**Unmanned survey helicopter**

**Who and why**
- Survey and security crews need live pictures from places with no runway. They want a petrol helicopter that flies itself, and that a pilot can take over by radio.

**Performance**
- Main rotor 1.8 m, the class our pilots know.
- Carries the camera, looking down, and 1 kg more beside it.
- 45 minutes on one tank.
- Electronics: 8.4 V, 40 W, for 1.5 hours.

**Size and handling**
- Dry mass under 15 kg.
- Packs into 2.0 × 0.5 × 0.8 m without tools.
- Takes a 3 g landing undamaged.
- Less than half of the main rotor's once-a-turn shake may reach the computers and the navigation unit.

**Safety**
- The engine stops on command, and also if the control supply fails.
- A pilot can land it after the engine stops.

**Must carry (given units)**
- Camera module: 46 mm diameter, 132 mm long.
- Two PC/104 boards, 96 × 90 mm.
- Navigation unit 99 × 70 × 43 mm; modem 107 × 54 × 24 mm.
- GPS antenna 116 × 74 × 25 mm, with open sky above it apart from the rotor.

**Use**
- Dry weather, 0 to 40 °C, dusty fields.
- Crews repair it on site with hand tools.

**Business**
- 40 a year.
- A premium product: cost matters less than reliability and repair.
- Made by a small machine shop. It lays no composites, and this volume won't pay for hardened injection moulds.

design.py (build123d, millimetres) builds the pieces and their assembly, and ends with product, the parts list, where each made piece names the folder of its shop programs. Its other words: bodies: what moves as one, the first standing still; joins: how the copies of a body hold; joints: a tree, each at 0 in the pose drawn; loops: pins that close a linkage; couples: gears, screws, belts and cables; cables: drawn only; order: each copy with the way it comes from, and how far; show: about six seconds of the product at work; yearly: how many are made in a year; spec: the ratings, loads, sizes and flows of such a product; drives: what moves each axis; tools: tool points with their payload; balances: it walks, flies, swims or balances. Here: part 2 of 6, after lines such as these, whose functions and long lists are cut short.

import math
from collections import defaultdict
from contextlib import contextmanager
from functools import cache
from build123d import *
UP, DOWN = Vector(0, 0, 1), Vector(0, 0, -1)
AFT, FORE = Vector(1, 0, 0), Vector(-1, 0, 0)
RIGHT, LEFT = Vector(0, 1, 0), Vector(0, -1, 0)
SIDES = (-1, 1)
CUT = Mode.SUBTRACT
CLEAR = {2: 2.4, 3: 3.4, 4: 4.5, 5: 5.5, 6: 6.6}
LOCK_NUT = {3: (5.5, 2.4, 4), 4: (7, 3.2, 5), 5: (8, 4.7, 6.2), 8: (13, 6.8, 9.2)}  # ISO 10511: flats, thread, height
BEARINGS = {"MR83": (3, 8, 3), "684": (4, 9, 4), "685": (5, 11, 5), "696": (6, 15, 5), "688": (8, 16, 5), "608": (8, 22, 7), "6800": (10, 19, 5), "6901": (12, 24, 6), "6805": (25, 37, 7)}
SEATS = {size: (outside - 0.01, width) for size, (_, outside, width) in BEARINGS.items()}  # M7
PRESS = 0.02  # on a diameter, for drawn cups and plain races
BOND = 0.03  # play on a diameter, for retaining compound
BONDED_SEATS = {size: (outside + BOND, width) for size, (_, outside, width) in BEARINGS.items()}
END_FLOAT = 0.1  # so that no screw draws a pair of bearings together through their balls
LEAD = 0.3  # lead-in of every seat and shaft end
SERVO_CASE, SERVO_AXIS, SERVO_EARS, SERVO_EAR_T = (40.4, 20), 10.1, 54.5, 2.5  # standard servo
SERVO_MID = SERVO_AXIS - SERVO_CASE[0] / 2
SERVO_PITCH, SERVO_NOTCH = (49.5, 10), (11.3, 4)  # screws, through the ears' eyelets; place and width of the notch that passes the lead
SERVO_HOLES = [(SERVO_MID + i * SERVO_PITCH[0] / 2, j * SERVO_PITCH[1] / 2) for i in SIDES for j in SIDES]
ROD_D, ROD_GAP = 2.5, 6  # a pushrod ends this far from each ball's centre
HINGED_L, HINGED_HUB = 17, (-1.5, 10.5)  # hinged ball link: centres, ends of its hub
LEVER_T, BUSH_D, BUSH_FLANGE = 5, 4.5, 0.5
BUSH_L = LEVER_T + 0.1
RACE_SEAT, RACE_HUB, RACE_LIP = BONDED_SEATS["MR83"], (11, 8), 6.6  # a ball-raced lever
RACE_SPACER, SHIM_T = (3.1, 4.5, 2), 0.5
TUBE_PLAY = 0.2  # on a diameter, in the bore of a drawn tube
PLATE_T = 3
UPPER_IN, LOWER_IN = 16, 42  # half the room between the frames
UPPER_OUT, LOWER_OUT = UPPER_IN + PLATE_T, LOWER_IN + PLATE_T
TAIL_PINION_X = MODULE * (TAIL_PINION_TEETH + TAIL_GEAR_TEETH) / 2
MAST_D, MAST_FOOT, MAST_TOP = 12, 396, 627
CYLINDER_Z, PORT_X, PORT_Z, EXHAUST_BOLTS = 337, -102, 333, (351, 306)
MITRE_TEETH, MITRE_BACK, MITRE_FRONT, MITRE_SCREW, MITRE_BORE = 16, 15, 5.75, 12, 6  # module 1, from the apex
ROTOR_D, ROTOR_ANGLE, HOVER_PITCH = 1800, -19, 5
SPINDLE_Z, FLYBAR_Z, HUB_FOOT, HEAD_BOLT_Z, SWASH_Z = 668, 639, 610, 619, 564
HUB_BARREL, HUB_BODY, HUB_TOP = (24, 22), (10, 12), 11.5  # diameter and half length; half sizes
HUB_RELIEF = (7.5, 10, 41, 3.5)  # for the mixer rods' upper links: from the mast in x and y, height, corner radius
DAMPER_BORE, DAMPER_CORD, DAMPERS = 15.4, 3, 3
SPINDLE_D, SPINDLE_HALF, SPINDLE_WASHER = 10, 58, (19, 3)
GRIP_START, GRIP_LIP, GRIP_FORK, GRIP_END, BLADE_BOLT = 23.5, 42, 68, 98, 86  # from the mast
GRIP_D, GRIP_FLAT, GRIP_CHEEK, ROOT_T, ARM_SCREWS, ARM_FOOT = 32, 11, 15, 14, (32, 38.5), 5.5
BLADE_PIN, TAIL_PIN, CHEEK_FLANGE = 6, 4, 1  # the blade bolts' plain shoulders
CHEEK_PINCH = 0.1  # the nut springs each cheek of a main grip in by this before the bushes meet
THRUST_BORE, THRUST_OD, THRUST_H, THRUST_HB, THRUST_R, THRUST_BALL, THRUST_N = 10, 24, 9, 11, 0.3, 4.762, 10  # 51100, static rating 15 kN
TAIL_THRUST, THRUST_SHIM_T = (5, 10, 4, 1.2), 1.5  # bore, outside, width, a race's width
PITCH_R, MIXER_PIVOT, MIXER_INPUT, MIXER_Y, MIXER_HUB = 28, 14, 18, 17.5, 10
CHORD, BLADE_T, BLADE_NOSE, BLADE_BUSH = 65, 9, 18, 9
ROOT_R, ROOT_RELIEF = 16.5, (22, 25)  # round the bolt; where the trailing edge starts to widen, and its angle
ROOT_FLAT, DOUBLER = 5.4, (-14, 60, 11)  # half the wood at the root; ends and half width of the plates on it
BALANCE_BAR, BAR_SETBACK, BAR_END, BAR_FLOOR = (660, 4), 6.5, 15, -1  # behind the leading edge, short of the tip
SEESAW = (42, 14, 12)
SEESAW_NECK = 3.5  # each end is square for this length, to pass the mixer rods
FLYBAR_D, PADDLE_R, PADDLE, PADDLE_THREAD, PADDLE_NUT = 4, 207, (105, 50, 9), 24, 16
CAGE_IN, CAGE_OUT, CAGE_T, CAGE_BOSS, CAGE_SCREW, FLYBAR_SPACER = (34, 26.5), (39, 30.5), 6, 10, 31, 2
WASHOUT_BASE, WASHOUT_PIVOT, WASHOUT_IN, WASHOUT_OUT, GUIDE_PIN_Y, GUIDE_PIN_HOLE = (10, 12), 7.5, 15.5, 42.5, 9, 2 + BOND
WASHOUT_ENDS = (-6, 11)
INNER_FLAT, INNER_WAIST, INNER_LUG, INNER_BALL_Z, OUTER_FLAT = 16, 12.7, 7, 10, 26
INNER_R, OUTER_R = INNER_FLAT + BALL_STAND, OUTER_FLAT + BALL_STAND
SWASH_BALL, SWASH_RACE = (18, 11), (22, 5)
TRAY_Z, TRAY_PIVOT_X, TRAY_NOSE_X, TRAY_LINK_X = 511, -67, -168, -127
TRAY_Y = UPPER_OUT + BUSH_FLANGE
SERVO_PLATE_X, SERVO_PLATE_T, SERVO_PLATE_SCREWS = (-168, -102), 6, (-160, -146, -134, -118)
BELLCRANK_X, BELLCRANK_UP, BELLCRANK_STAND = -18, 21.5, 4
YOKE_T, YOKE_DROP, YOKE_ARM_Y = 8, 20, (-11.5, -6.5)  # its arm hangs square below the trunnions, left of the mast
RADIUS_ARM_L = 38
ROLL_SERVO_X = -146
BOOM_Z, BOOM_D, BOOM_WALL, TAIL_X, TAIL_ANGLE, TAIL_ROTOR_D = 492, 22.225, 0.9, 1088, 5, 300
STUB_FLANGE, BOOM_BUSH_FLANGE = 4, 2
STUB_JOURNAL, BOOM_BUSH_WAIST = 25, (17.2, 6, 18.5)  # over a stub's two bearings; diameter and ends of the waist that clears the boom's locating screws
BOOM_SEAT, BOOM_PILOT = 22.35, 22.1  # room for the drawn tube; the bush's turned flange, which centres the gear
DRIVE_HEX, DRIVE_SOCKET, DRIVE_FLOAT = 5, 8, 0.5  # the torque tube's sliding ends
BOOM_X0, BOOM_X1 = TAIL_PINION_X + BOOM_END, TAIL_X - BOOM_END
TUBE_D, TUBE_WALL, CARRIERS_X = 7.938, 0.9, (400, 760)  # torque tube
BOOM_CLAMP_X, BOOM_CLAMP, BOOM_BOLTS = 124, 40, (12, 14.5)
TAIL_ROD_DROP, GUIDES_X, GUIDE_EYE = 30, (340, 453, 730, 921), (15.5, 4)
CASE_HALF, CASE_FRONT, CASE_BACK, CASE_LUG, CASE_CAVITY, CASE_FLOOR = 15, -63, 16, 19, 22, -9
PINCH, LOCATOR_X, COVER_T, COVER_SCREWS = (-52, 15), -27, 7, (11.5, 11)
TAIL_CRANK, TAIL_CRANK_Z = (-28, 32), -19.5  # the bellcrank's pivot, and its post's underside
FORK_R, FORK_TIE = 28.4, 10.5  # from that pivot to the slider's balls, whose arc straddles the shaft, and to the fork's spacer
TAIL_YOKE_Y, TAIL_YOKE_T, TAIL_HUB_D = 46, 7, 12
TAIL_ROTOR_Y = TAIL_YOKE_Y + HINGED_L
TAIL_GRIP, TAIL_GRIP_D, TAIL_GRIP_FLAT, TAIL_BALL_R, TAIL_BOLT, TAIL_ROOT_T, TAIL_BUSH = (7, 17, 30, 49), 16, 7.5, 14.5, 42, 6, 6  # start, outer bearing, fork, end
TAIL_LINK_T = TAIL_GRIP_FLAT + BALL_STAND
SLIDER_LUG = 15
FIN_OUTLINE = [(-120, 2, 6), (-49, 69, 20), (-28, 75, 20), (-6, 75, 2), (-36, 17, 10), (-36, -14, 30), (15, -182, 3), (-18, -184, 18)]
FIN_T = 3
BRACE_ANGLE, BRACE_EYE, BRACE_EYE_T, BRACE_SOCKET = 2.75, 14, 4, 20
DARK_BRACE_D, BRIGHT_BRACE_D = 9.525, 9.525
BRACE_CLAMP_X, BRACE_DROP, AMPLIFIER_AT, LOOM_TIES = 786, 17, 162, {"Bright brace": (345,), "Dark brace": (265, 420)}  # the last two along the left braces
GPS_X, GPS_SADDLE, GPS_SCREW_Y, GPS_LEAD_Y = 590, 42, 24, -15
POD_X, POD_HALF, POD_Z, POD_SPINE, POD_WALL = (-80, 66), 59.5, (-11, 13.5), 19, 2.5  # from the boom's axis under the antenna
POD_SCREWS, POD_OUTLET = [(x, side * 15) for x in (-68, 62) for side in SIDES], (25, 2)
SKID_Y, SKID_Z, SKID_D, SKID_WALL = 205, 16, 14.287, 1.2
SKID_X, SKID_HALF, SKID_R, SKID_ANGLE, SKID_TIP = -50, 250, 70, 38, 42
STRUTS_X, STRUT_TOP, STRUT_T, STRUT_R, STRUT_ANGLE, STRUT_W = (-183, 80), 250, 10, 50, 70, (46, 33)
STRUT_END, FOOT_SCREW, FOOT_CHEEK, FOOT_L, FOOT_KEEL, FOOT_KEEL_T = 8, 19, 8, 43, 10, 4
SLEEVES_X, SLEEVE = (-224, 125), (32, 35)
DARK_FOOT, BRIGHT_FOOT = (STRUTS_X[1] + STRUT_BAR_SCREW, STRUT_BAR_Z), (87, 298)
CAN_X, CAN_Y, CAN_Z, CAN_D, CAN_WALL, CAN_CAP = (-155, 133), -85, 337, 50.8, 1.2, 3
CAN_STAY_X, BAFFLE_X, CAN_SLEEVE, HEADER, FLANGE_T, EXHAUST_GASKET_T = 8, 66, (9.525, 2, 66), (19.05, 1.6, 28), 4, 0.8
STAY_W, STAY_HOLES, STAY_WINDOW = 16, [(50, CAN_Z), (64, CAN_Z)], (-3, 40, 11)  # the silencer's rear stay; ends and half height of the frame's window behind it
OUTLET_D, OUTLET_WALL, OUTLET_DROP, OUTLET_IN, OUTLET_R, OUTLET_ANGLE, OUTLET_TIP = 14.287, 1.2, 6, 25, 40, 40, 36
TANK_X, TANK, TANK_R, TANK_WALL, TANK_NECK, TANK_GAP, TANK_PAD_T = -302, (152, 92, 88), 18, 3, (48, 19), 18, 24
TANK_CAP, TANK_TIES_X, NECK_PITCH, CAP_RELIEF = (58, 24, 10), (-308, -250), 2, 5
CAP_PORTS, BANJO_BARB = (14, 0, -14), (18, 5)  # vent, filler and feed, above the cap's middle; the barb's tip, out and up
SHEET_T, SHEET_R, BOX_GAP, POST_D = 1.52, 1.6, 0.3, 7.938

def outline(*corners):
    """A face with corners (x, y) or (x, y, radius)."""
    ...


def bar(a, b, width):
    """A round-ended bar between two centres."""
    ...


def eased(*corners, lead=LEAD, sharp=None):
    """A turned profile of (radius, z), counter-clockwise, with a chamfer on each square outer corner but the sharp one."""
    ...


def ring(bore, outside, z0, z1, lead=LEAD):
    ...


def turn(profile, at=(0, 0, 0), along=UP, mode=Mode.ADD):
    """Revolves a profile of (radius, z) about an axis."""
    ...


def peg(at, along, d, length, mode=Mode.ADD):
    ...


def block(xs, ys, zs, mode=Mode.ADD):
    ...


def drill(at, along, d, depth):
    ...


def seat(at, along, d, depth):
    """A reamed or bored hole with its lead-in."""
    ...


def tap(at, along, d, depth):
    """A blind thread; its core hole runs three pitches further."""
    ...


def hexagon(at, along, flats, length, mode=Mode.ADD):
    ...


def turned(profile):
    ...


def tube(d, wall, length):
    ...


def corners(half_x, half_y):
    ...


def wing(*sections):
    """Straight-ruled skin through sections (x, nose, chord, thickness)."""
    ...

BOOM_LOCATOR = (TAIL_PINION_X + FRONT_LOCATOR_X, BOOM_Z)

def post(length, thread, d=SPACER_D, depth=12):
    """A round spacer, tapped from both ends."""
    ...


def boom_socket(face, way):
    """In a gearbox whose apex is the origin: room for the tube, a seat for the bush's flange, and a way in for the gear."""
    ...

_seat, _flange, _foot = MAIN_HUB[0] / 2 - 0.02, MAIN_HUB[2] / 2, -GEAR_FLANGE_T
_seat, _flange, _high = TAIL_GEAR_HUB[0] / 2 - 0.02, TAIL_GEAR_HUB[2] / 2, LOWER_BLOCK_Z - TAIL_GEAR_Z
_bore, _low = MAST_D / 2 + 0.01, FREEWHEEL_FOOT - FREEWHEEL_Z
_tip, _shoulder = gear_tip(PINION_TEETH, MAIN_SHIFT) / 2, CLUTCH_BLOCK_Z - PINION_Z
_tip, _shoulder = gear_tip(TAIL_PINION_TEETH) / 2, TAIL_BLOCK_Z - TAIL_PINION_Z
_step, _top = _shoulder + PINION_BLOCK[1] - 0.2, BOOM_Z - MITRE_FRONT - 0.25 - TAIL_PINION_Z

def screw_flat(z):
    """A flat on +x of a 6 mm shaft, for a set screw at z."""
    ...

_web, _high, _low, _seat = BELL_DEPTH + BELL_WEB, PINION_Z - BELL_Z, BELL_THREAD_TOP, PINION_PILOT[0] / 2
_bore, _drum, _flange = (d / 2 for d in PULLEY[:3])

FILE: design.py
def make_foot_half():
    """Two of these, drawn together by two screws, pinch the skid and the strut's end."""
    with BuildPart() as foot:
        peg((-FOOT_L / 2, 0, 0), AFT, 21, FOOT_L)
        with BuildSketch(Plane.XZ):
            add(outline((-16.5, 0), (16.5, 0), (16.5, 28, 4), (-16.5, 28, 4)))
        extrude(amount=-FOOT_CHEEK)
        peg((0, 0, -FOOT_KEEL), RIGHT, 9, FOOT_KEEL_T + 2)
        block((-FOOT_L, FOOT_L), (-20, 0.4), (-20, 40), CUT)
        block((-FOOT_L, FOOT_L), (0, STRUT_T / 2), (STRUT_END - 0.3, 40), CUT)
        peg((0, 0.4, FOOT_SCREW), RIGHT, 7.2, STRUT_T / 2)  # dowel into the strut
        drill((-FOOT_L, 0, 0), AFT, SKID_D, 2 * FOOT_L)
        drill((0, 0, FOOT_SCREW), RIGHT, CLEAR[4], FOOT_CHEEK)
        drill((0, 0, -FOOT_KEEL), RIGHT, CLEAR[3], FOOT_KEEL_T)
        with BuildSketch(Plane((0, FOOT_KEEL_T, -FOOT_KEEL), x_dir=AFT, z_dir=RIGHT)):  # takes the nut, or the screw's head
            RegularPolygon(LOCK_NUT[3][0] / 2 + 0.15, 6, major_radius=False)
        extrude(amount=FOOT_CHEEK, mode=CUT)
    return foot.part


def bent_tube(d, wall, path):
    with BuildPart() as piece:
        with BuildSketch(Plane(path @ 0, z_dir=path % 0)):
            Circle(d / 2)
            Circle(d / 2 - wall, mode=CUT)
        sweep(path=path)
    return piece.part


def skid_tip(end):
    """The end of the skid's axis, and the way that it points there."""
    way = Vector(end * math.cos(math.radians(SKID_ANGLE)), 0, math.sin(math.radians(SKID_ANGLE)))
    return Vector(end * (SKID_HALF + SKID_R * way.Z), 0, SKID_R * (1 - abs(way.X))) + way * SKID_TIP, way


def make_skid():
    with BuildLine() as path:
        (nose, forward), (tail, back) = skid_tip(-1), skid_tip(1)
        Line(nose, nose - forward * SKID_TIP)
        TangentArc(nose - forward * SKID_TIP, (-SKID_HALF, 0, 0), tangent=-forward)
        Line((-SKID_HALF, 0, 0), (SKID_HALF, 0, 0))
        TangentArc((SKID_HALF, 0, 0), tail - back * SKID_TIP, tangent=AFT)
        Line(tail - back * SKID_TIP, tail)
    return bent_tube(SKID_D, SKID_WALL, path.wire())


def make_skid_sleeve():
    return tube(SLEEVE[0], (SLEEVE[0] - SKID_D + 0.2) / 2, SLEEVE[1])


# ---------------------------------------------------------------- controls

def make_pivot_bush():
    """A screw and washer clamp it; a slow lever turns on it."""
    top = BUSH_FLANGE + BUSH_L
    return turned(eased((1.55, 0), (3.15, 0), (3.15, BUSH_FLANGE), (BUSH_D / 2 - 0.02, BUSH_FLANGE), (BUSH_D / 2 - 0.02, top), (1.55, top), lead=0.15))


def make_race_spacer():
    """Carries a pivot screw's pull from one inner ring to the next."""
    return turned(ring(*RACE_SPACER[:2], 0, RACE_SPACER[2]))


def make_race_shim():
    return turned(ring(*RACE_SPACER[:2], 0, SHIM_T))


MIXER_POST = MIXER_Y + LEVER_T - MIXER_HUB - SEESAW[1] / 2


def make_mixer_post():
    bore, nose = (d / 2 for d in RACE_SPACER[:2])
    return turned([(bore, 0), (3, 0), (3, MIXER_POST - 2), (nose, MIXER_POST - 1), (nose, MIXER_POST), (bore, MIXER_POST)])


def make_link_sleeve():
    return turned(ring(2.05, 3.46, 0, HINGED_HUB[1] - HINGED_HUB[0], 0.1))


def lever(face, pivots, m2=(), m3=(), clear=()):
    """A flat lever with reamed pivots and tapped holes for its balls."""
    with BuildPart() as piece:
        with BuildSketch():
            add(face)
            for d, holes in ((2, m2), (3, m3), (CLEAR[3], clear)):
                if holes:
                    with Locations(*holes):
                        Circle(d / 2, mode=CUT)
        extrude(amount=LEVER_T)
        for x, y in pivots:
            seat((x, y, LEVER_T), DOWN, BUSH_D, LEVER_T)
    return piece.part


def ball_raced(flat, low, length=RACE_HUB[1]):
    """Gives a flat lever a hub at its origin, with a bearing's seat in each end."""
    with BuildPart() as piece:
        add(flat)
        peg((0, 0, low), UP, RACE_HUB[0], length)
        seat((0, 0, low), UP, *RACE_SEAT)
        seat((0, 0, low + length), DOWN, *RACE_SEAT)
        drill((0, 0, low), UP, RACE_LIP, length)
    return piece.part


def elbow(first, second):
    """Two tapered arms square to each other from the origin, along x and y."""
    return outline((-6.8, -6.8, 6), (first + 4, -3.8, 3.5), (first + 4, 3.8, 3.5), (5, 5, 5), (3.8, second + 4, 3.5), (-3.8, second + 4, 3.5))


def make_collective_arm():
    """The origin is its pivot. Both arms have the holes for the bellcrank and the servo's ball."""
    nose, mast = TRAY_NOSE_X - TRAY_PIVOT_X, -TRAY_PIVOT_X
    face = outline((nose, -7, 3), (mast + 6, -7, 5), (mast + 6, 6, 5), (nose, 6, 3))
    screws = [(x - TRAY_PIVOT_X, -SERVO_PLATE_T / 2) for x in SERVO_PLATE_SCREWS]
    return lever(face, [(0, 0), (mast, 0)], [(TRAY_LINK_X - TRAY_PIVOT_X, 2)], [(BELLCRANK_X - TRAY_PIVOT_X, 0)], screws)


def make_servo_plate():
    """The origin is the roll servo's axis, on the top face."""
    with BuildPart() as plate:
        with BuildSketch():
            with Locations((sum(SERVO_PLATE_X) / 2 - ROLL_SERVO_X, 0)):
                RectangleRounded(SERVO_PLATE_X[1] - SERVO_PLATE_X[0], 2 * TRAY_Y, 2)
            with Locations((-SERVO_MID, 0)):
                RectangleRounded(SERVO_CASE[0] + 1.2, SERVO_CASE[1] + 1.2, 1.7, mode=CUT)
            with Locations((-SERVO_NOTCH[0], 0)):
                Circle(SERVO_NOTCH[1] / 2, mode=CUT)
            with Locations(*[(-u, v) for u, v in SERVO_HOLES]):
                Circle(3 / 2, mode=CUT)
        extrude(amount=-SERVO_PLATE_T)
        for x in SERVO_PLATE_SCREWS:
            for side in SIDES:
                tap((x - ROLL_SERVO_X, side * TRAY_Y, -SERVO_PLATE_T / 2), (0, -side, 0), 3, 5.8)
    return plate.part


def make_roll_bellcrank():
    return ball_raced(lever(elbow(-BELLCRANK_X, BELLCRANK_UP), [], [(-BELLCRANK_X, 0), (0, BELLCRANK_UP)]), LEVER_T - RACE_HUB[1])


def make_pitch_yoke():
    """Rocks round the mast on its trunnions, and carries the fore and aft links."""
    tongue = LEVER_T / 2 + BUSH_FLANGE
    with BuildPart() as yoke:
        with BuildSketch():
            add(outline((-OUTER_FLAT, -4), (-15, -4, 4), (-9, -12.5, 4), (-4.5, -12.5, 2), (-4.5, -UPPER_OUT), (4.5, -UPPER_OUT), (4.5, -12.5, 2), (9, -12.5, 4), (13, -6, 4), (15, tongue, 4), (OUTER_R + 4, tongue), (OUTER_R + 4, 10), (12, 12.5, 4), (4.5, 12.5, 2), (4.5, UPPER_OUT), (-4.5, UPPER_OUT), (-4.5, 12.5, 2), (-11, 12.5, 2), (-13, 10, 2), (-OUTER_FLAT, 10)))
            SlotOverall(17.5, -2 * YOKE_ARM_Y[1], mode=CUT)
        extrude(amount=YOKE_T / 2, both=True)
        block((-4, 4), YOKE_ARM_Y, (-YOKE_DROP - 3.5, 0))
        drill((0, YOKE_ARM_Y[0], -YOKE_DROP), RIGHT, 2, LEVER_T)
        tap((-OUTER_FLAT, 0, 0), AFT, 2, 5.5)
        drill((OUTER_R, tongue, 0), RIGHT, 3, 10)
        for side in SIDES:
            tap((0, side * UPPER_OUT, 0), (0, -side, 0), 3, 7)
    return yoke.part


def make_radius_arm():
    """The aft link: hinged at its foot, it keeps the swashplate's outer ring from turning."""
    with BuildPart() as arm:
        add(lever(outline((-4, -4, 3.9), (4, -4, 3.9), (4, 10), (3, RADIUS_ARM_L), (-3, RADIUS_ARM_L), (-4, 10)), [(0, 0)]))
        tap((0, RADIUS_ARM_L, LEVER_T / 2), LEFT, ROD_D, 6.5)
    return arm.part


def pushrod(length):
    """Stainless wire, threaded M2.5 at both ends."""
    return turned(ring(0, ROD_D, 0, length, 0.25))


# ---------------------------------------------------------------- swashplate and rotor head

_top = INNER_BALL_Z + INNER_LUG / 2
_bore, _, _width = BEARINGS["6805"]
_lip = INNER_BALL_Z - SWASH_RACE[1] / 2  # the ring tilts about the middle of its four balls
SWASH_INNER_PROFILE = eased((9.8, _width / 2), (11.2, -_width / 2), ((_bore - BOND) / 2, -_width / 2), ((_bore - BOND) / 2, _width / 2), (14.2, _width / 2), (14.2, _top - INNER_LUG), (16.6, _top - INNER_LUG), (16.6, _top), (SWASH_RACE[0] / 2 - PRESS, _top), (SWASH_RACE[0] / 2 - PRESS, _lip), (9.8, _lip))


def make_swash_inner_ring():
    """Its bore flares, and clears the mast up to 19 degrees of tilt; the washout arms dip between its four lugs."""
    with BuildPart() as piece:
        turn(SWASH_INNER_PROFILE)
        with BuildSketch(Plane.XY.offset(INNER_BALL_Z - INNER_LUG / 2)) as waste:
            Circle(INNER_R)
            Circle(INNER_WAIST, mode=CUT)
            Rectangle(2 * INNER_FLAT, INNER_LUG, mode=CUT)
            Rectangle(INNER_LUG, 2 * INNER_FLAT, mode=CUT)
            fillet([v for v in waste.vertices() if Vector(v).length < INNER_FLAT and abs(v.X * v.Y) > 1], 1.7)
        extrude(amount=INNER_LUG, mode=CUT)
        for way in (AFT, RIGHT):
            drill(-way * INNER_FLAT + UP * INNER_BALL_Z, way, 2, 2 * INNER_FLAT)
    return piece.part


OUTER_BALLS = (FORE, AFT, LEFT)


def make_swash_outer_ring():
    outside, width = BONDED_SEATS["6805"]
    with BuildPart() as piece:
        with BuildSketch(Plane.XY.offset(-width / 2)) as plan:
            Circle(21.5)
            with Locations(*[way * OUTER_FLAT / 2 for way in OUTER_BALLS[:2]]):
                Rectangle(OUTER_FLAT, 7)
            with Locations(OUTER_BALLS[2] * OUTER_FLAT / 2):
                Rectangle(7, OUTER_FLAT)
            fillet([v for v in plan.vertices() if Vector(v).length < 22 and 3 < min(abs(v.X), abs(v.Y)) < 4], 3.3)
        extrude(amount=width + 1.3)
        seat((0, 0, -width / 2), UP, outside, width)
        drill((0, 0, 0), UP, 33, width)
        for way in OUTER_BALLS:
            tap(way * OUTER_FLAT, -way, 2, 5.3)
    return piece.part


def make_washout_base():
    (half_x, half_y), (low, high) = WASHOUT_BASE, WASHOUT_ENDS
    with BuildPart() as base:
        with BuildSketch(Plane.XY.offset(low)):
            RectangleRounded(2 * half_x, 2 * half_y, 1.5)
            with GridLocations(0, 2 * GUIDE_PIN_Y, 1, 2):
                Circle(2.2 / 2, mode=CUT)
        extrude(amount=high - low)
        seat((0, 0, high), DOWN, MAST_D + 0.06, high - low)
        for side in SIDES:
            tap((side * half_x, side * WASHOUT_PIVOT, 0), (-side, 0, 0), 3, 6)
    return base.part


def make_washout_arm():
    """Its ball stands on its side, parallel to the pivot, so that the link turns about the screw however far the arm swings."""
    long, short = -WASHOUT_OUT - 3, WASHOUT_IN + 3
    face = outline((long, -2.6, 2.4), (-14, -2.6, 8), (0, -6.3, 10), (short, -3, 2.5), (short, 3, 2.5), (0, 6.3, 20), (long, 2.6, 2.4))
    return ball_raced(lever(face, [], [(-WASHOUT_OUT, 0), (WASHOUT_IN, 0)]), 0)


def make_head_hub():
    """The origin is the spindle's middle."""
    barrel, reach = HUB_BARREL
    half_x, half_y = HUB_BODY
    foot, seesaw = HUB_FOOT - SPINDLE_Z, FLYBAR_Z - SPINDLE_Z
    with BuildPart() as hub:
        with BuildSketch(Plane.XZ) as front:
            Circle(barrel / 2)
            with Locations((0, foot / 2)):
                Rectangle(2 * half_x, -foot)
            fillet([v for v in front.vertices() if foot + 1 < v.Y < -1], 4)
        extrude(amount=half_y, both=True)
        peg((0, -reach, 0), RIGHT, barrel, 2 * reach)
        block((-10, 10), (-reach, reach), (HUB_TOP, 20), CUT)
        with BuildSketch(Plane.YZ):
            with Locations((0, seesaw)):
                RectangleRounded(2 * (SEESAW[1] / 2 + 0.4), 20, 1.7)
        extrude(amount=half_x, both=True, mode=CUT)
        wall, floor, height, corner = HUB_RELIEF
        for side in SIDES:
            with BuildSketch(Plane.XZ.offset(side * floor)):
                with Locations((side * (wall + half_x / 2), seesaw)):
                    RectangleRounded(half_x, height, corner)
            extrude(amount=side * (half_y - floor), mode=CUT)
        drill((0, -reach, 0), RIGHT, 12, 2 * reach)
        drill((0, -half_y, HEAD_BOLT_Z - SPINDLE_Z), RIGHT, 4.1, 2 * half_y)
        seat((0, 0, foot), UP, MAST_D + 0.02, MAST_TOP - HUB_FOOT)
        drill((0, 0, HUB_TOP), DOWN, 3, HUB_TOP)
        for side in SIDES:
            seat((0, side * reach, 0), (0, -side, 0), DAMPER_BORE, DAMPERS * DAMPER_CORD)
            seat((0, side * half_y, seesaw), (0, -side, 0), *RACE_SEAT)
            drill((0, side * half_y, seesaw), (0, -side, 0), RACE_LIP, half_y)
            drill((0, side * GUIDE_PIN_Y, foot), UP, GUIDE_PIN_HOLE, 5.7)
    return hub.part


def make_head_button():
    return turned([(1.7, 0), (3.4, 0), (6, 2.5), (16.7, 2.5), (17, 2.8), (17, 4.5), (13, 6), (3.1, 6), (3.1, 3.5), (1.7, 3.5)])


def make_spindle():
    with BuildPart() as spindle:
        turn(ring(0, SPINDLE_D, -SPINDLE_HALF, SPINDLE_HALF, 0.5))
        for end in SIDES:
            tap((0, 0, end * SPINDLE_HALF), (0, 0, -end), 6, 12)
    return spindle.part


def make_damper_spacer():
    """Its stepped side touches the radial bearing's inner ring."""
    return turned([(5.05, 0), (7.5, 0), (7.5, 1), (6.3, 1), (6.3, GRIP_START - HUB_BARREL[1]), (5.05, GRIP_START - HUB_BARREL[1])])


THRUST_AT = SPINDLE_HALF - THRUST_H


def make_thrust_shim():
    """Backs the loose race on the grip's shoulder."""
    return tube(THRUST_OD, 4.5, THRUST_SHIM_T)


def make_spindle_washer():
    return tube(SPINDLE_WASHER[0], (SPINDLE_WASHER[0] - 6.1) / 2, SPINDLE_WASHER[1])


_seat, _inner = SEATS["6800"][0] / 2, GRIP_START + BEARINGS["6800"][2]
_bore, _shoulder, GRIP_NECK = THRUST_OD / 2 + 0.2, THRUST_AT - THRUST_SHIM_T, GRIP_LIP + 2
GRIP_PROFILE = eased((_seat, GRIP_START), (12, GRIP_START), (12, GRIP_NECK), (GRIP_D / 2, GRIP_NECK + 3), (GRIP_D / 2, GRIP_END), (_bore, GRIP_END), (_bore, _shoulder), (_seat, _shoulder), (_seat, GRIP_LIP), (7, GRIP_LIP), (7, _inner), (_seat, _inner))


def fork(width, start, end, reach):
    """Cuts a blade's slot across x."""
    with BuildSketch(Plane.YZ) as slot:
        add(outline((-width / 2, start, min(width / 3, 3.3)), (width / 2, start, min(width / 3, 3.3)), (width / 2, end + 1), (-width / 2, end + 1)))
    extrude(slot.sketch, amount=reach, both=True, mode=CUT)


def make_blade_grip():
    """Along z, measured from the mast; the leading edge is +x."""
    with BuildPart() as grip:
        turn(GRIP_PROFILE)
        fork(ROOT_T, GRIP_FORK, GRIP_END, GRIP_D)
        block((GRIP_FLAT, 15), (-10, 10), (0, GRIP_NECK - 0.5), CUT)
        for side in SIDES:
            block((-15, 15), (side * GRIP_CHEEK, side * GRIP_D), (0, GRIP_END), CUT)
        drill((0, -GRIP_D / 2, BLADE_BOLT), RIGHT, BLADE_BUSH, GRIP_D)
        for z in ARM_SCREWS:
            drill((GRIP_FLAT, 0, z), FORE, 3, GRIP_FLAT)
    return grip.part


def cheek_bush(pin, outside, root, cheek):
    """Goes through a grip's cheek and across its bore to the blade's bush: the bolt clamps the three into one pin, and works in shear."""
    bore, shank, flange = pin / 2 + 0.01, outside / 2 - 0.01, outside / 2 + 1.5
    return turned(eased((bore, root / 2), (shank, root / 2), (shank, cheek), (flange, cheek), (flange, cheek + CHEEK_FLANGE), (bore, cheek + CHEEK_FLANGE), lead=0.15))


def make_cheek_bush():
    """Short of the blade's bush until the nut is drawn up: the sprung cheeks then brake the blade, so that it stays where it is set."""
    return cheek_bush(BLADE_PIN, BLADE_BUSH, ROOT_T + 2 * CHEEK_PINCH, GRIP_CHEEK)


def make_pitch_arm():
    """x toward the leading edge, y along the blade, from the spindle's middle."""
    foot = GRIP_FLAT + ARM_FOOT
    with BuildPart() as arm:
        with BuildSketch():
            add(outline((GRIP_FLAT, 43), (GRIP_FLAT, GRIP_START), (22, 21, 4), (PITCH_R - 3.5, MIXER_Y), (PITCH_R + 3.5, MIXER_Y), (PITCH_R + 3.5, 25.5, 2), (foot, 28.5, 1.7), (foot, 43, 2)))
        extrude(amount=3.5, both=True)
        tap((PITCH_R, MIXER_Y, 0), RIGHT, 2, 5.2)
        for y in ARM_SCREWS:
            drill((foot, y, 0), FORE, CLEAR[3], ARM_FOOT)
    return arm.part


BLADE_L = ROTOR_D / 2 - BLADE_BOLT
BLADE_SECTIONS = [(-15, 15, 42, 17), (22, 15, 42, 17), (120, BLADE_NOSE, CHORD, BLADE_T), (BLADE_L, BLADE_NOSE, CHORD, BLADE_T)]


BAR_AT = (BLADE_L - BAR_END - BALANCE_BAR[0] / 2, BLADE_NOSE - BAR_SETBACK, BAR_FLOOR)
BAR_GROOVE = (BALANCE_BAR[0] + 4, BALANCE_BAR[1] + 0.2, 1.7)


def blade_plan():
    """The root is round about the bolt and its trailing edge is relieved, so that the blade folds a quarter turn each way."""
    start, angle = ROOT_RELIEF
    with BuildSketch() as plan:
        Circle(ROOT_R)
        add(outline((0, -ROOT_R), (start, -ROOT_R, 20), (start + (CHORD - ROOT_R) / math.tan(math.radians(angle)), -CHORD), (BLADE_L + 1, -CHORD), (BLADE_L + 1, CHORD), (0, CHORD)))
    return plan.sketch


def make_main_blade():
    """The origin is its bolt; x along the span, the leading edge +y, the underside +z."""
    with BuildPart() as blade:
        wing(*BLADE_SECTIONS)
        extrude(blade_plan(), amount=ROOT_FLAT, both=True, mode=Mode.INTERSECT)
        drill((0, 0, -ROOT_T), UP, BLADE_BUSH, 2 * ROOT_T)
        with BuildSketch(Plane(BAR_AT)):
            RectangleRounded(*BAR_GROOVE)
        extrude(amount=BLADE_T, mode=CUT)
    return blade.part


def make_balance_bar():
    """Brings the blade's weight forward to 31% of its chord, against flutter; the glue fills the closed groove flush."""
    length, side = BALANCE_BAR
    with BuildPart() as weight:
        block((-length / 2, length / 2), (-side / 2, side / 2), (-side / 2, side / 2))
    return weight.part


def make_root_doubler():
    """A pair takes the blade's pull, about 3.2 kN, from the wood to the bush."""
    start, end, half = DOUBLER
    with BuildPart() as plate:
        with BuildSketch():
            with Locations(((start + end) / 2, 0)):
                SlotOverall(end - start, 2 * half)
            Circle(BLADE_BUSH / 2, mode=CUT)
        extrude(amount=SHEET_T)
    return plate.part


def make_blade_bush():
    return turned(ring(BLADE_PIN + 0.02, BLADE_BUSH - 0.1, -ROOT_T / 2, ROOT_T / 2, 0.2))


def make_seesaw():
    length, width, height = SEESAW
    with BuildPart() as seesaw:
        for across, reach in ((width, length / 2 - SEESAW_NECK), (height, length / 2)):
            with BuildSketch(Plane.YZ):
                RectangleRounded(across, height, 1.5)
            extrude(amount=reach, both=True)
        drill((-length / 2, 0, 0), AFT, 4.6, length)
        for side in SIDES:
            seat((side * length / 2, 0, 0), (-side, 0, 0), *SEATS["684"])
            drill((side * length / 2, 0, 0), (-side, 0, 0), 6.5, BEARINGS["684"][2] + 0.5)
        for x in (-MIXER_PIVOT, 0, MIXER_PIVOT):
            drill((x, -width / 2, 0), RIGHT, 3, width)
    return seesaw.part


def make_mixer():
    """The origin is its pivot: the grip's link on the short arm, the swashplate's on the long one. The hub reaches in to the plane of the balls."""
    short, long = PITCH_R - MIXER_PIVOT, MIXER_PIVOT + MIXER_INPUT
    face = outline((-long - 3, -2.8, 2.5), (0, -6.3, 20), (short + 3, -2.8, 2.5), (short + 3, 2.8, 2.5), (0, 6.3, 20), (-long - 3, 2.8, 2.5))
    return ball_raced(lever(face, [], [(short, 0), (-long, 0)]), LEVER_T - MIXER_HUB, MIXER_HUB)


def make_flybar_cage():
    boss = SEESAW[0] / 2 + FLYBAR_SPACER
    with BuildPart() as cage:
        with BuildSketch():
            RectangleRounded(2 * CAGE_OUT[0], 2 * CAGE_OUT[1], 9)
            half_x, half_y = CAGE_IN
            quarter = [(boss, 4.5), (half_x, 4.5, 1.7), (half_x, half_y, 4)]
            half = quarter + [(-x, *rest) for x, *rest in quarter[::-1]]
            add(outline(*half, *[(x, -y, *r) for x, y, *r in half[::-1]]), mode=CUT)
        extrude(amount=CAGE_T / 2, both=True)
        for side in SIDES:
            block((side * boss, side * CAGE_OUT[0]), (-4.5, 4.5), (-CAGE_T / 2 - 1, CAGE_BOSS / 2 + 0.5))
            seat((side * CAGE_OUT[0], 0, 0), (-side, 0, 0), FLYBAR_D + 0.02, CAGE_OUT[0] - boss)
            drill((side * CAGE_SCREW, 0, CAGE_BOSS), DOWN, 3, CAGE_BOSS)
            drill((0, side * CAGE_OUT[1], 0), (0, -side, 0), 2, 5)
    return cage.part


def make_flybar_spacer():
    return tube(5.7, 0.8, FLYBAR_SPACER - END_FLOAT / 2)


FLYBAR_HALF, FLYBAR_THREAD = PADDLE_R + PADDLE_THREAD, PADDLE_THREAD + 6


def make_flybar():
    return turned(ring(0, FLYBAR_D, -FLYBAR_HALF, FLYBAR_HALF, 0.4))


def make_paddle():
    """The flybar screws through a lock nut that lies captive in the pocket, and the paddle's pull of 220 N bears on the nut's face."""
    flats, _, height = LOCK_NUT[FLYBAR_D]
    span, chord, thickness = PADDLE
    with BuildPart() as paddle:
        wing((0, 0.28 * chord, chord, thickness), (span - 6, 0.28 * chord, chord, thickness), (span, 0.24 * chord, 0.92 * chord, 0.6 * thickness))
        block((PADDLE_NUT, PADDLE_NUT + height + 0.3), (-flats / 2 - 0.15, flats / 2 + 0.15), (-thickness, thickness), CUT)
        drill((0, 0, 0), AFT, FLYBAR_D + 0.2, PADDLE_THREAD + 1)
    return paddle.part


# ---------------------------------------------------------------- boom

def make_boom():
    length = BOOM_X1 - BOOM_X0
    with BuildPart() as boom:
        add(tube(BOOM_D, BOOM_WALL, length))
        drill((0, 0, TAIL_X + LOCATOR_X - BOOM_X0), LEFT, 3.2, BOOM_D)  # clocks the gearbox
        drill((0, BOOM_D, BOOM_LOCATOR[0] - BOOM_X0), LEFT, 3.2, 2 * BOOM_D)  # pins it in the front gearbox
    return boom.part


BOOM_BORE = BOOM_D - 2 * BOOM_WALL

def make_boom_bush():
    """A bearing flush with each end carries the overhung mitre gear; z = 0 is the outer face."""
    seat_r, width, spigot = SEATS["688"][0] / 2, BEARINGS["688"][2], (BOOM_BORE - TUBE_PLAY) / 2
    waist, near, far = BOOM_BUSH_WAIST
    outside = [(BOOM_PILOT / 2, 0), (BOOM_PILOT / 2, BOOM_BUSH_FLANGE), (spigot, BOOM_BUSH_FLANGE), (spigot, STUB_JOURNAL)]
    bore = [(seat_r, STUB_JOURNAL), (seat_r, STUB_JOURNAL - width), (6.5, STUB_JOURNAL - width), (6.5, width), (seat_r, width), (seat_r, 0)]
    with BuildPart() as bush:
        turn(eased(*outside, *bore))
        turn([(waist / 2, near), (BOOM_D / 2, near), (BOOM_D / 2, far), (waist / 2, far)], mode=CUT)
    return bush.part


CARRIER_RING, CARRIER_GROOVE = (18, 1.5), (6.5, 8.5)


def make_bearing_carrier():
    """Its O-ring centres it in the boom; acetal takes a tighter seat."""
    seat_r, width = BEARINGS["688"][1] / 2 - 2 * PRESS, BEARINGS["688"][2]
    outside, root, (near, far) = BOOM_BORE / 2 - 0.15, CARRIER_RING[0] / 2, CARRIER_GROOVE
    return turned([(seat_r, LEAD), (seat_r + LEAD, 0), (outside - LEAD, 0), (outside, LEAD), (outside, near), (root, near), (root, far), (outside, far), (outside, 10.2), (outside - 0.8, 11), (6.5, 11), (6.5, width), (seat_r, width)])


STUB_END = MITRE_BACK + STUB_FLANGE + STUB_JOURNAL
PLUG_NOSE, PLUG_COLLAR = STUB_END - DRIVE_SOCKET + 1, STUB_END + DRIVE_FLOAT
TUBE_END = PLUG_COLLAR + 2


def make_torque_tube():
    return tube(TUBE_D, TUBE_WALL, TAIL_X - TAIL_PINION_X - 2 * TUBE_END)


_nose, _flange, _plug = MITRE_FRONT + 0.25, MITRE_BACK + STUB_FLANGE, (TUBE_D - TUBE_PLAY) / 2 - TUBE_WALL
STUB_PROFILE = eased((0, _nose), (MITRE_BORE / 2 - 0.01, _nose), (MITRE_BORE / 2 - 0.01, MITRE_BACK), (5.2, MITRE_BACK), (5.2, _flange), (4.005, _flange), (4.005, STUB_END), (0, STUB_END))
TUBE_PLUG_PROFILE = eased((0, PLUG_NOSE), (2.8, PLUG_NOSE), (2.8, PLUG_COLLAR), (3.9, PLUG_COLLAR), (3.9, TUBE_END), (_plug, TUBE_END), (_plug, TUBE_END + 18), (0, TUBE_END + 18))


def make_tube_stub():
    """The torque tube slides in its hexagon socket; z is measured from the mitre gears' apex. The journal is m5."""
    with BuildPart() as stub:
        turn(STUB_PROFILE)
        screw_flat(MITRE_SCREW)
        drill((0, 0, STUB_END), DOWN, DRIVE_HEX, DRIVE_SOCKET + 2)
        hexagon((0, 0, STUB_END - DRIVE_SOCKET), UP, DRIVE_HEX + 0.06, DRIVE_SOCKET, CUT)
    return stub.part


def make_tube_plug():
    """Bonded into the torque tube, and no thicker than it, so that the bearings pass over it."""
    with BuildPart() as plug:
        turn(TUBE_PLUG_PROFILE)
        with BuildSketch(Plane.XY.offset(PLUG_NOSE)):
            Circle(TUBE_D)
            RegularPolygon(DRIVE_HEX / 2, 6, major_radius=False, mode=CUT)
        extrude(amount=PLUG_COLLAR - PLUG_NOSE, mode=CUT)
    return plug.part


def make_boom_clamp():
    with BuildPart() as clamp:
        with BuildSketch(Plane.XZ):
            RectangleRounded(BOOM_CLAMP, BOOM_CLAMP, 3)
            with Locations(*corners(*BOOM_BOLTS)):
                Circle(CLEAR[3] / 2, mode=CUT)
        extrude(amount=-UPPER_IN)
        block((-30, 30), (0, 0.4), (-30, 30), CUT)
        drill((-30, 0, 0), AFT, BOOM_D, 60)
        for end in SIDES:
            turn([(0, 0), (BOOM_D / 2 + 0.8, 0), (BOOM_D / 2, 0.8), (0, 0.8)], (end * BOOM_CLAMP / 2, 0, 0), (-end, 0, 0), CUT)
    return clamp.part


def make_rod_guide():
    with BuildPart() as guide:
        with BuildSketch(Plane.YZ):
            Circle(BOOM_D / 2 + 2)
            add(bar((0, 0), (0, -TAIL_ROD_DROP), 4))
            add(bar((0, 0), GUIDE_EYE, 8.4))
            with Locations(GUIDE_EYE):  # for the battery lead
                Circle(2.6, mode=CUT)
        extrude(amount=3, both=True)
        peg((-7, 0, -TAIL_ROD_DROP), AFT, 8.5, 14)
        drill((-9, 0, 0), AFT, BOOM_D + 0.1, 18)
        drill((-9, 0, -TAIL_ROD_DROP), AFT, 5, 18)
    return guide.part


def brace_run(foot, x):
    """A brace from a lower frame to the boom: its length between eyes, and the half width of the lug that it meets."""
    side_view = math.hypot(x - foot[0], BOOM_Z - BRACE_DROP - foot[1])
    return side_view / math.cos(math.radians(BRACE_ANGLE)), LOWER_OUT - side_view * math.tan(math.radians(BRACE_ANGLE))


DARK_L, DARK_LUG = brace_run(DARK_FOOT, BRACE_CLAMP_X)
BRIGHT_L, BRIGHT_LUG = brace_run(BRIGHT_FOOT, GPS_X + GPS_SADDLE)


def boom_collar(ends, lugs, length, half):
    """A slit collar; the bolt through each lug draws it shut."""
    peg((ends[0], 0, 0), AFT, BOOM_D + 7, ends[1] - ends[0])
    with BuildSketch(Plane.XZ) as side:
        with Locations(*[(x, 0) for x in lugs]):
            add(outline((-length / 2, -6), (-length / 2, -BRACE_DROP - 6, 4), (length / 2, -BRACE_DROP - 6, 4), (length / 2, -6)))
    extrude(side.sketch, amount=half, both=True)
    drill((ends[0], 0, 0), AFT, BOOM_D, ends[1] - ends[0])
    block(ends, (-0.6, 0.6), (-40, 0), CUT)
    for x in lugs:
        drill((x, -30, -BRACE_DROP), RIGHT, CLEAR[4], 60)


def make_brace_clamp():
    """The mast on top carries the wire aerial."""
    with BuildPart() as clamp:
        with BuildSketch(Plane.XZ):
            add(outline((-8, 0), (8, 0), (3, 36, 3), (-6, 36, 3)))
        extrude(amount=4, both=True)
        drill((-1.5, -5, 29), RIGHT, 4, 10)
        boom_collar((-9, 9), [0], 18, DARK_LUG)
        for side in SIDES:  # room for the braces' eyes
            block((-20, 20), (side * DARK_LUG, side * 30), (-40, -7), CUT)
    return clamp.part


POD_MID, POD_L, POD_BAY_Y = sum(POD_X) / 2, POD_X[1] - POD_X[0], (POD_SPINE + POD_HALF - POD_WALL) / 2
POD_CHANNEL_X = POD_X[0] + POD_WALL + 3


def make_gps_saddle():
    """The dark body under the antenna. Its two bays hold the computers' packs, which there balance the nose."""
    low, top = POD_Z
    with BuildPart() as saddle:
        with BuildSketch(Plane.XY.offset(low)):
            with Locations((POD_MID, 0)):
                RectangleRounded(POD_L, 2 * POD_HALF, 6)
        extrude(amount=top - low)
        boom_collar(POD_X, [side * GPS_SADDLE for side in SIDES], 16, BRIGHT_LUG)
        block(POD_X, (-POD_HALF, POD_HALF), (top, top + 5), CUT)
        with BuildSketch(Plane.XY.offset(low + POD_WALL)):
            with Locations(*[(POD_MID, side * POD_BAY_Y) for side in SIDES]):
                RectangleRounded(POD_L - 2 * POD_WALL, POD_HALF - POD_WALL - POD_SPINE, 3.5)
        extrude(amount=top - low, mode=CUT)
        block((POD_CHANNEL_X - 2, POD_CHANNEL_X + 2), (-POD_BAY_Y, POD_BAY_Y), (BOOM_D / 2 - 3, top), CUT)  # the lead from bay to bay
        drill((POD_X[0], *POD_OUTLET), AFT, 5, 2 * POD_WALL)
        drill((0, GPS_LEAD_Y, top), DOWN, 5, 40)
        for x, y in POD_SCREWS:
            drill((x, y, top), DOWN, 2.3, 8)
    return saddle.part


def make_gps_plate():
    """Carries the antenna, and is the lid of the saddle's bays."""
    with BuildPart() as plate:
        with BuildSketch():
            with Locations((POD_MID, 0)):
                RectangleRounded(POD_L, 2 * POD_HALF, 6)
            with Locations(*corners(GPS_SADDLE, GPS_SCREW_Y), *POD_SCREWS):
                Circle(CLEAR[3] / 2, mode=CUT)
            with Locations((0, GPS_LEAD_Y)):  # the antenna's lead
                Circle(8 / 2, mode=CUT)
        extrude(amount=PLATE_T)
    return plate.part


def make_brace_end():
    """The eye lies flat about the origin; the socket leaves along +x, and leans toward -z."""
    way = Vector(math.cos(math.radians(BRACE_ANGLE)), 0, -math.sin(math.radians(BRACE_ANGLE)))
    with BuildPart() as end:
        with BuildSketch():
            add(bar((0, 0), (BRACE_EYE - 4, 0), 10))
        extrude(amount=BRACE_EYE_T / 2, both=True)
        turn([(0, 10.5), (2, 10.5), (6.2, BRACE_EYE + 0.8), (6.2, BRACE_EYE + BRACE_SOCKET), (0, BRACE_EYE + BRACE_SOCKET)], (0, 0, 0), way)
        seat(way * (BRACE_EYE + BRACE_SOCKET), -way, DARK_BRACE_D + 0.2, BRACE_SOCKET - 2)
        drill((0, 0, -5), UP, CLEAR[4], 10)
    return end.part


BRACE_INSET = BRACE_EYE + 2


def make_dark_brace():
    return tube(DARK_BRACE_D, 0.9, round(DARK_L - 2 * BRACE_INSET - 0.5))


def make_bright_brace():
    return tube(BRIGHT_BRACE_D, 0.9, round(BRIGHT_L - 2 * BRACE_INSET - 0.5))


def make_fin():
    """The origin is the tail shaft."""
    with BuildPart() as fin:
        with BuildSketch():
            add(outline(*FIN_OUTLINE))
            with Locations(*[(PINCH[0], side * PINCH[1]) for side in SIDES]):
                Circle(CLEAR[3] / 2, mode=CUT)
        extrude(amount=FIN_T)
    return fin.part


# ---------------------------------------------------------------- tail gearbox and rotor; the origin is the gears' apex

def make_tail_gearbox():
    half = CASE_HALF
    with BuildPart() as case:
        with BuildSketch(Plane.XZ):
            top = [(CASE_FRONT, CASE_LUG, 2), (-44, CASE_LUG, 4), (-38, half, 6), (CASE_BACK, half, 5)]
            add(outline(*top, *[(x, -z, r) for x, z, r in top[::-1]]))
        extrude(amount=half, both=True)
        boom_socket(-CASE_FRONT, FORE)
        seat((0, half, 0), LEFT, CASE_CAVITY, half - CASE_FLOOR)
        drill((0, CASE_FLOOR, 0), LEFT, *SEATS["685"])
        drill((0, 0, 0), LEFT, 8, half)
        with BuildSketch():  # the slit that the fin's screws draw shut
            add(bar((CASE_FRONT - 5, 0), (-37, 0), 2.6))
        extrude(amount=CASE_LUG, both=True, mode=CUT)
        for side in SIDES:
            drill((PINCH[0], 0, side * PINCH[1]), LEFT, CLEAR[3], half)
            drill((PINCH[0], 0, side * PINCH[1]), RIGHT, 3, half)
        drill((LOCATOR_X, 0, 0), LEFT, 3, half)
        for x, z in corners(*COVER_SCREWS):
            tap((x, half, z), LEFT, 3, 5.8)
    return case.part


def make_gearbox_cover():
    """Holds the outer bearing, and the two posts for the bellcrank's fork."""
    half, (post_x, post_y) = CASE_HALF, TAIL_CRANK
    with BuildPart() as cover:
        with BuildSketch(Plane.XZ.offset(-half)):
            lower = [(post_x - 4, TAIL_CRANK_Z), (post_x + 6, TAIL_CRANK_Z, 4), (-14, -half, 8), (CASE_BACK, -half, 5)]
            add(outline(*lower, *[(x, -z, *r) for x, z, *r in lower[::-1]]))
            with Locations(*corners(*COVER_SCREWS)):
                Circle(CLEAR[3] / 2, mode=CUT)
        extrude(amount=-COVER_T)
        for side in SIDES:
            block((post_x - 4, post_x + 4), (half, post_y + 4), (side * TAIL_CRANK_Z, side * (TAIL_CRANK_Z + 8)))
        peg((0, half, 0), LEFT, CASE_CAVITY - 0.04, 2)
        seat((0, half - 2, 0), RIGHT, SEATS["696"][0], 2 + BEARINGS["696"][2])
        drill((0, half, 0), RIGHT, 11, COVER_T)
        drill((post_x, post_y, TAIL_CRANK_Z), UP, 3, -2 * TAIL_CRANK_Z)
    return cover.part


_end, _journal = TAIL_ROTOR_Y + TAIL_HUB_D / 2, BEARINGS["685"]
TAIL_SHAFT_PROFILE = eased((0, CASE_FLOOR - _journal[2]), (_journal[0] / 2, CASE_FLOOR - _journal[2]), (_journal[0] / 2, CASE_FLOOR), (3, CASE_FLOOR), (3, _end), (0, _end))


def make_tail_shaft():
    with BuildPart() as shaft:
        turn(TAIL_SHAFT_PROFILE)
        screw_flat(MITRE_SCREW)
        screw_flat(TAIL_ROTOR_Y)
    return shaft.part


SLIDER_BEARING_Y = TAIL_CRANK[1] - BEARINGS["688"][2] / 2


def make_slider_sleeve():
    length = TAIL_YOKE_Y + TAIL_YOKE_T / 2 - SLIDER_BEARING_Y
    return turned(eased((3.015, -1.5), (5.2, -1.5), (5.2, 0), (4, 0), (4, length), (3.015, length), lead=0.2))


def make_slider_ring():
    outside, width = BONDED_SEATS["688"]
    with BuildPart() as piece:
        with BuildSketch() as plan:
            Circle(10.2)
            Rectangle(6, 2 * SLIDER_LUG)
            fillet([v for v in plan.vertices() if 5 < abs(v.Y) < 11], 3.3)
        extrude(amount=width + 1.2)
        seat((0, 0, 0), UP, outside, width)
        drill((0, 0, 0), UP, 13, width + 2)
        for side in SIDES:
            tap((0, side * SLIDER_LUG, width / 2), (0, -side, 0), 2, 4.5)
    return piece.part


TAIL_YOKE_HALF, YOKE_BORE = TAIL_BALL_R - HINGED_HUB[1], 8 + BOND  # bonded, so that the thin sleeve keeps its bore


def make_tail_yoke():
    """z = 0 is the plane of the links' hinges."""
    foot = SLIDER_BEARING_Y + BEARINGS["688"][2] - TAIL_YOKE_Y
    with BuildPart() as yoke:
        with BuildSketch() as plan:
            Circle(6)
            Rectangle(2 * TAIL_YOKE_HALF, 2 * TAIL_LINK_T + 6)
            fillet([v for v in plan.vertices() if 1 < abs(v.Y) < 6], 3.3)
        extrude(amount=TAIL_YOKE_T / 2, both=True)
        peg((0, 0, 0), DOWN, 10.6, -foot)
        seat((0, 0, foot), UP, YOKE_BORE, TAIL_YOKE_T / 2 - foot)
        for side in SIDES:
            drill((-TAIL_YOKE_HALF, side * TAIL_LINK_T, 0), AFT, 2, 2 * TAIL_YOKE_HALF)
    return yoke.part


def fork_arm(face, m2=()):
    """An arm of the fork that pushes the slider from above and below at once, so that it cannot cock; z = 0 faces the post."""
    add(lever(face, [], m2, clear=[(FORK_TIE, 0)]))
    seat((0, 0, 0), UP, *RACE_SEAT)
    drill((0, 0, 0), UP, RACE_LIP, LEVER_T)


def make_tail_bellcrank():
    """Seen from below; the slider's lower ball rides in the cup of the arm along x."""
    with BuildPart() as crank:
        fork_arm(elbow(FORK_R, TAIL_CRANK[1]), [(0, TAIL_CRANK[1])])
        drill((FORK_R, 0, 0), UP, 5.1, LEVER_T)
    return crank.part


def make_tail_fork_arm():
    """The upper ball rides in its slot."""
    with BuildPart() as arm:
        fork_arm(outline((-6.5, -6.8, 6), (FORK_R + 5, -4, 3.5), (FORK_R + 5, 4, 3.5), (-6.5, 6.8, 6)))
        with BuildSketch():
            add(bar((FORK_R - 1.2, 0), (FORK_R + 0.6, 0), 5.2))
        extrude(amount=LEVER_T, mode=CUT)
    return arm.part


FORK_SPAN = 2 * (SHIM_T - TAIL_CRANK_Z)


def make_fork_spacer():
    return post(FORK_SPAN, 3, POST_D, 8)


TAIL_SHIM_AT, TAIL_SHIM_T = TAIL_GRIP[1] + BEARINGS["685"][2], 0.5
TAIL_THRUST_AT = TAIL_SHIM_AT + TAIL_SHIM_T
TAIL_HUB_END, _shoulder = TAIL_THRUST_AT + TAIL_THRUST[2], TAIL_GRIP[0] - END_FLOAT
_half = [(TAIL_HUB_D / 2 + 1, TAIL_GRIP[0] - 1), (3.4, TAIL_GRIP[0] - 1), (3.4, _shoulder), (2.5, _shoulder), (2.5, TAIL_HUB_END), (0, TAIL_HUB_END)]
TAIL_HUB_PROFILE = eased(*[(r, -z) for r, z in _half[::-1]], *_half)


def make_tail_hub():
    """Its pins lie along z; the shaft passes along y, and the set screw comes from +x."""
    with BuildPart() as hub:
        turn(TAIL_HUB_PROFILE)
        drill((0, -10, 0), RIGHT, 6.02, 20)
        drill((0, 0, 0), AFT, 4, 10)
        for end in SIDES:
            tap((0, 0, end * TAIL_HUB_END), (0, 0, -end), 3, 7)
    return hub.part


_seat, _inner = SEATS["685"][0] / 2, TAIL_GRIP[0] + BEARINGS["685"][2]
TAIL_GRIP_PROFILE = eased((_seat, TAIL_GRIP[0]), (TAIL_GRIP_D / 2, TAIL_GRIP[0]), (TAIL_GRIP_D / 2, TAIL_GRIP[3]), (_seat + 0.1, TAIL_GRIP[3]), (_seat + 0.1, TAIL_THRUST_AT + 0.4), (_seat, TAIL_THRUST_AT), (_seat, TAIL_GRIP[1]), (3.75, TAIL_GRIP[1]), (3.75, _inner), (_seat, _inner), sharp=(3.75, TAIL_GRIP[1]))


def make_tail_grip():
    """Along z, measured from the tail shaft; the leading edge is +x."""
    with BuildPart() as grip:
        turn(TAIL_GRIP_PROFILE)
        fork(TAIL_ROOT_T, TAIL_GRIP[2], TAIL_GRIP[3], 9)
        block((TAIL_GRIP_FLAT, 9), (-9, 9), (0, TAIL_GRIP[3]), CUT)
        for side in SIDES:
            block((-9, 9), (side * TAIL_GRIP_FLAT, side * 9), (0, TAIL_GRIP[3]), CUT)
        drill((0, -9, TAIL_BOLT), RIGHT, TAIL_BUSH, 18)
        drill((0, 0, TAIL_BALL_R), AFT, 2, 9)
    return grip.part


def make_tail_shim():
    return turned(ring(7.8, 10.8, 0, TAIL_SHIM_T))


def make_tail_blade_bush():
    return turned(ring(TAIL_PIN + 0.02, TAIL_BUSH - 0.1, -TAIL_ROOT_T / 2, TAIL_ROOT_T / 2, 0.2))


def make_tail_cheek_bush():
    return cheek_bush(TAIL_PIN, TAIL_BUSH, TAIL_ROOT_T, TAIL_GRIP_FLAT)


def make_tail_blade():
    """The root bears its pull of 500 N at 7 MPa."""
    span = TAIL_ROTOR_D / 2 - TAIL_BOLT
    with BuildPart() as blade:
        wing((8, 8, 20, 5.4), (32, 9, 30, 4), (span - 8, 9, 30, 3.4), (span, 5, 22, 2))
        with BuildSketch():
            add(outline((-9.5, -9, 8.5), (15, -9, 3), (15, 9, 3), (-9.5, 9, 8.5)))
        extrude(amount=TAIL_ROOT_T / 2, both=True)
        drill((0, 0, -5), UP, TAIL_BUSH, 10)
    return blade.part


# ---------------------------------------------------------------- silencer and tank

CAN_SEAM = BAFFLE_X + SHEET_T / 2  # the two lengths of the can are welded together over the baffle
CAN_L, TAIL_CAN_L = CAN_SEAM - CAN_X[0] - CAN_CAP, CAN_X[1] - CAN_CAP - CAN_SEAM
CAN_BORE = CAN_D - 2 * CAN_WALL


def make_silencer_can():
    """Along x, from its front end."""
    start = CAN_X[0] + CAN_CAP
    with BuildPart() as can:
        peg((0, 0, 0), AFT, CAN_D, CAN_L)
        drill((0, 0, 0), AFT, CAN_BORE, CAN_L)
        for x, z in ((PORT_X, EXHAUST_BOLTS[0]), (CAN_STAY_X, CAN_Z)):
            drill((x - start, CAN_D, z - CAN_Z), LEFT, 9.7, 2 * CAN_D)
        drill((PORT_X - start, CAN_D, PORT_Z - CAN_Z), LEFT, HEADER[0], CAN_D)
    return can.part


def make_silencer_tail_can():
    return tube(CAN_D, CAN_WALL, TAIL_CAN_L)


CAN_CAP_PROFILE = [(0, -2), (CAN_BORE / 2 - 0.35, -2), (CAN_BORE / 2 - 0.05, -1.7), (CAN_BORE / 2 - 0.05, 0), (CAN_D / 2, 0), (CAN_D / 2, 1.5), (CAN_D / 2 - 1.5, CAN_CAP), (0, CAN_CAP)]


def make_silencer_front_cap():
    return turned(CAN_CAP_PROFILE)


def make_silencer_rear_cap():
    with BuildPart() as cap:
        turn(CAN_CAP_PROFILE)
        drill((OUTLET_DROP, 0, -5), UP, 14.5, 10)
    return cap.part


def make_silencer_baffle():
    with BuildPart() as baffle:
        with BuildSketch():
            Circle(CAN_BORE / 2 - 0.05)
            with PolarLocations(15, 8):
                Circle(6 / 2, mode=CUT)
        extrude(amount=SHEET_T)
    return baffle.part


def make_silencer_sleeve():
    return tube(*CAN_SLEEVE)


def make_silencer_stay():
    """A thin stainless strap, which the rotor's wash cools between silencer and frame. The origin is the silencer's bolt."""
    holes = [(x - CAN_STAY_X, 0) for x, _ in STAY_HOLES]
    with BuildPart() as stay:
        with BuildSketch():
            add(bar((0, 0), holes[-1], STAY_W))
            Circle(CLEAR[5] / 2, mode=CUT)
            with Locations(*holes):
                Circle(CLEAR[4] / 2, mode=CUT)
        extrude(amount=SHEET_T)
    return stay.part


def make_exhaust_header():
    return tube(*HEADER)


def port_plate(bore, thickness):
    """The origin is the exhaust port."""
    with BuildPart() as flange:
        with BuildSketch():
            add(outline(*[(x, z - PORT_Z, 8) for x, z in ((-14, EXHAUST_BOLTS[1] - 7), (14, EXHAUST_BOLTS[1] - 7), (14, EXHAUST_BOLTS[0] + 9), (-14, EXHAUST_BOLTS[0] + 9))]))
            Circle(bore / 2, mode=CUT)
            with Locations(*[(0, z - PORT_Z) for z in EXHAUST_BOLTS]):
                Circle(CLEAR[5] / 2, mode=CUT)
        extrude(amount=thickness)
    return flange.part


def make_exhaust_flange():
    return port_plate(19.2, FLANGE_T)


def outlet_path():
    """The origin is where it leaves the rear cap."""
    with BuildLine(Plane.XZ) as path:
        Line((-OUTLET_IN, 0), (0, 0))
        JernArc((0, 0, 0), (1, 0, 0), OUTLET_R, -OUTLET_ANGLE)
    end, way = path.wire() @ 1, path.wire() % 1
    return Wire([*path.edges(), Edge.make_line(end, end + way * OUTLET_TIP)])


def make_exhaust_outlet():
    return bent_tube(OUTLET_D, OUTLET_WALL, outlet_path())


NECK_END, NECK_THREAD = TANK[0] / 2 + TANK_NECK[1], 13.5
TANK_MOUTH, NECK_DOME = TANK_NECK[0] - 2 * TANK_WALL, 8


def tank_body(inset):
    """The moulding's outside, or with an inset its inside; the neck points to -x, and ends in a dome that is cut off."""
    with BuildPart() as body:
        Box(*(size - 2 * inset for size in TANK))
        fillet(body.edges(), TANK_R - inset)
        peg((0, 0, 0), FORE, TANK_NECK[0] - 2 * inset, NECK_END + NECK_DOME - inset)
        end, root = [edge for edge in body.edges().filter_by(GeomType.CIRCLE).sort_by(Axis.X) if edge.is_closed]
        fillet(end, NECK_DOME - 1 - inset)
        fillet(root, 1.5 + inset)
    return body.part


def make_tank():
    """About 1.0 litre; the neck is threaded M48x2."""
    with BuildPart() as tank:
        add(tank_body(0))
        add(tank_body(TANK_WALL), mode=CUT)
        drill((-NECK_END, 0, 0), FORE, TANK_NECK[0] + 2, NECK_DOME)
    return tank.part


_d, _h, _top = TANK_CAP
TANK_CAP_PROFILE = eased((TANK_NECK[0] / 2, _top - _h), (_d / 2, _top - _h), (_d / 2, _top - 3), (_d / 2 - 3, _top), (0, _top), (0, 0), (TANK_NECK[0] / 2 + 0.2, 0), (TANK_NECK[0] / 2 + 0.2, -CAP_RELIEF), (TANK_NECK[0] / 2, -CAP_RELIEF))


def make_tank_cap():
    """z = 0 is the face that presses the gasket."""
    with BuildPart() as cap:
        turn(TANK_CAP_PROFILE)
        for x in CAP_PORTS:
            drill((x, 0, 0), UP, 5, TANK_CAP[2])
    return cap.part


GASKET, GASKET_T, GASKET_SQUEEZE = (47, 40), 1.5, 0.2


def make_tank_gasket():
    return tube(GASKET[0], (GASKET[0] - GASKET[1]) / 2, GASKET_T)


def make_tank_pad():
    """The ties squeeze it by a quarter."""
    with BuildPart() as pad:
        with BuildSketch():
            RectangleRounded(110, 40, 5)
        extrude(amount=TANK_PAD_T)
    return pad.part
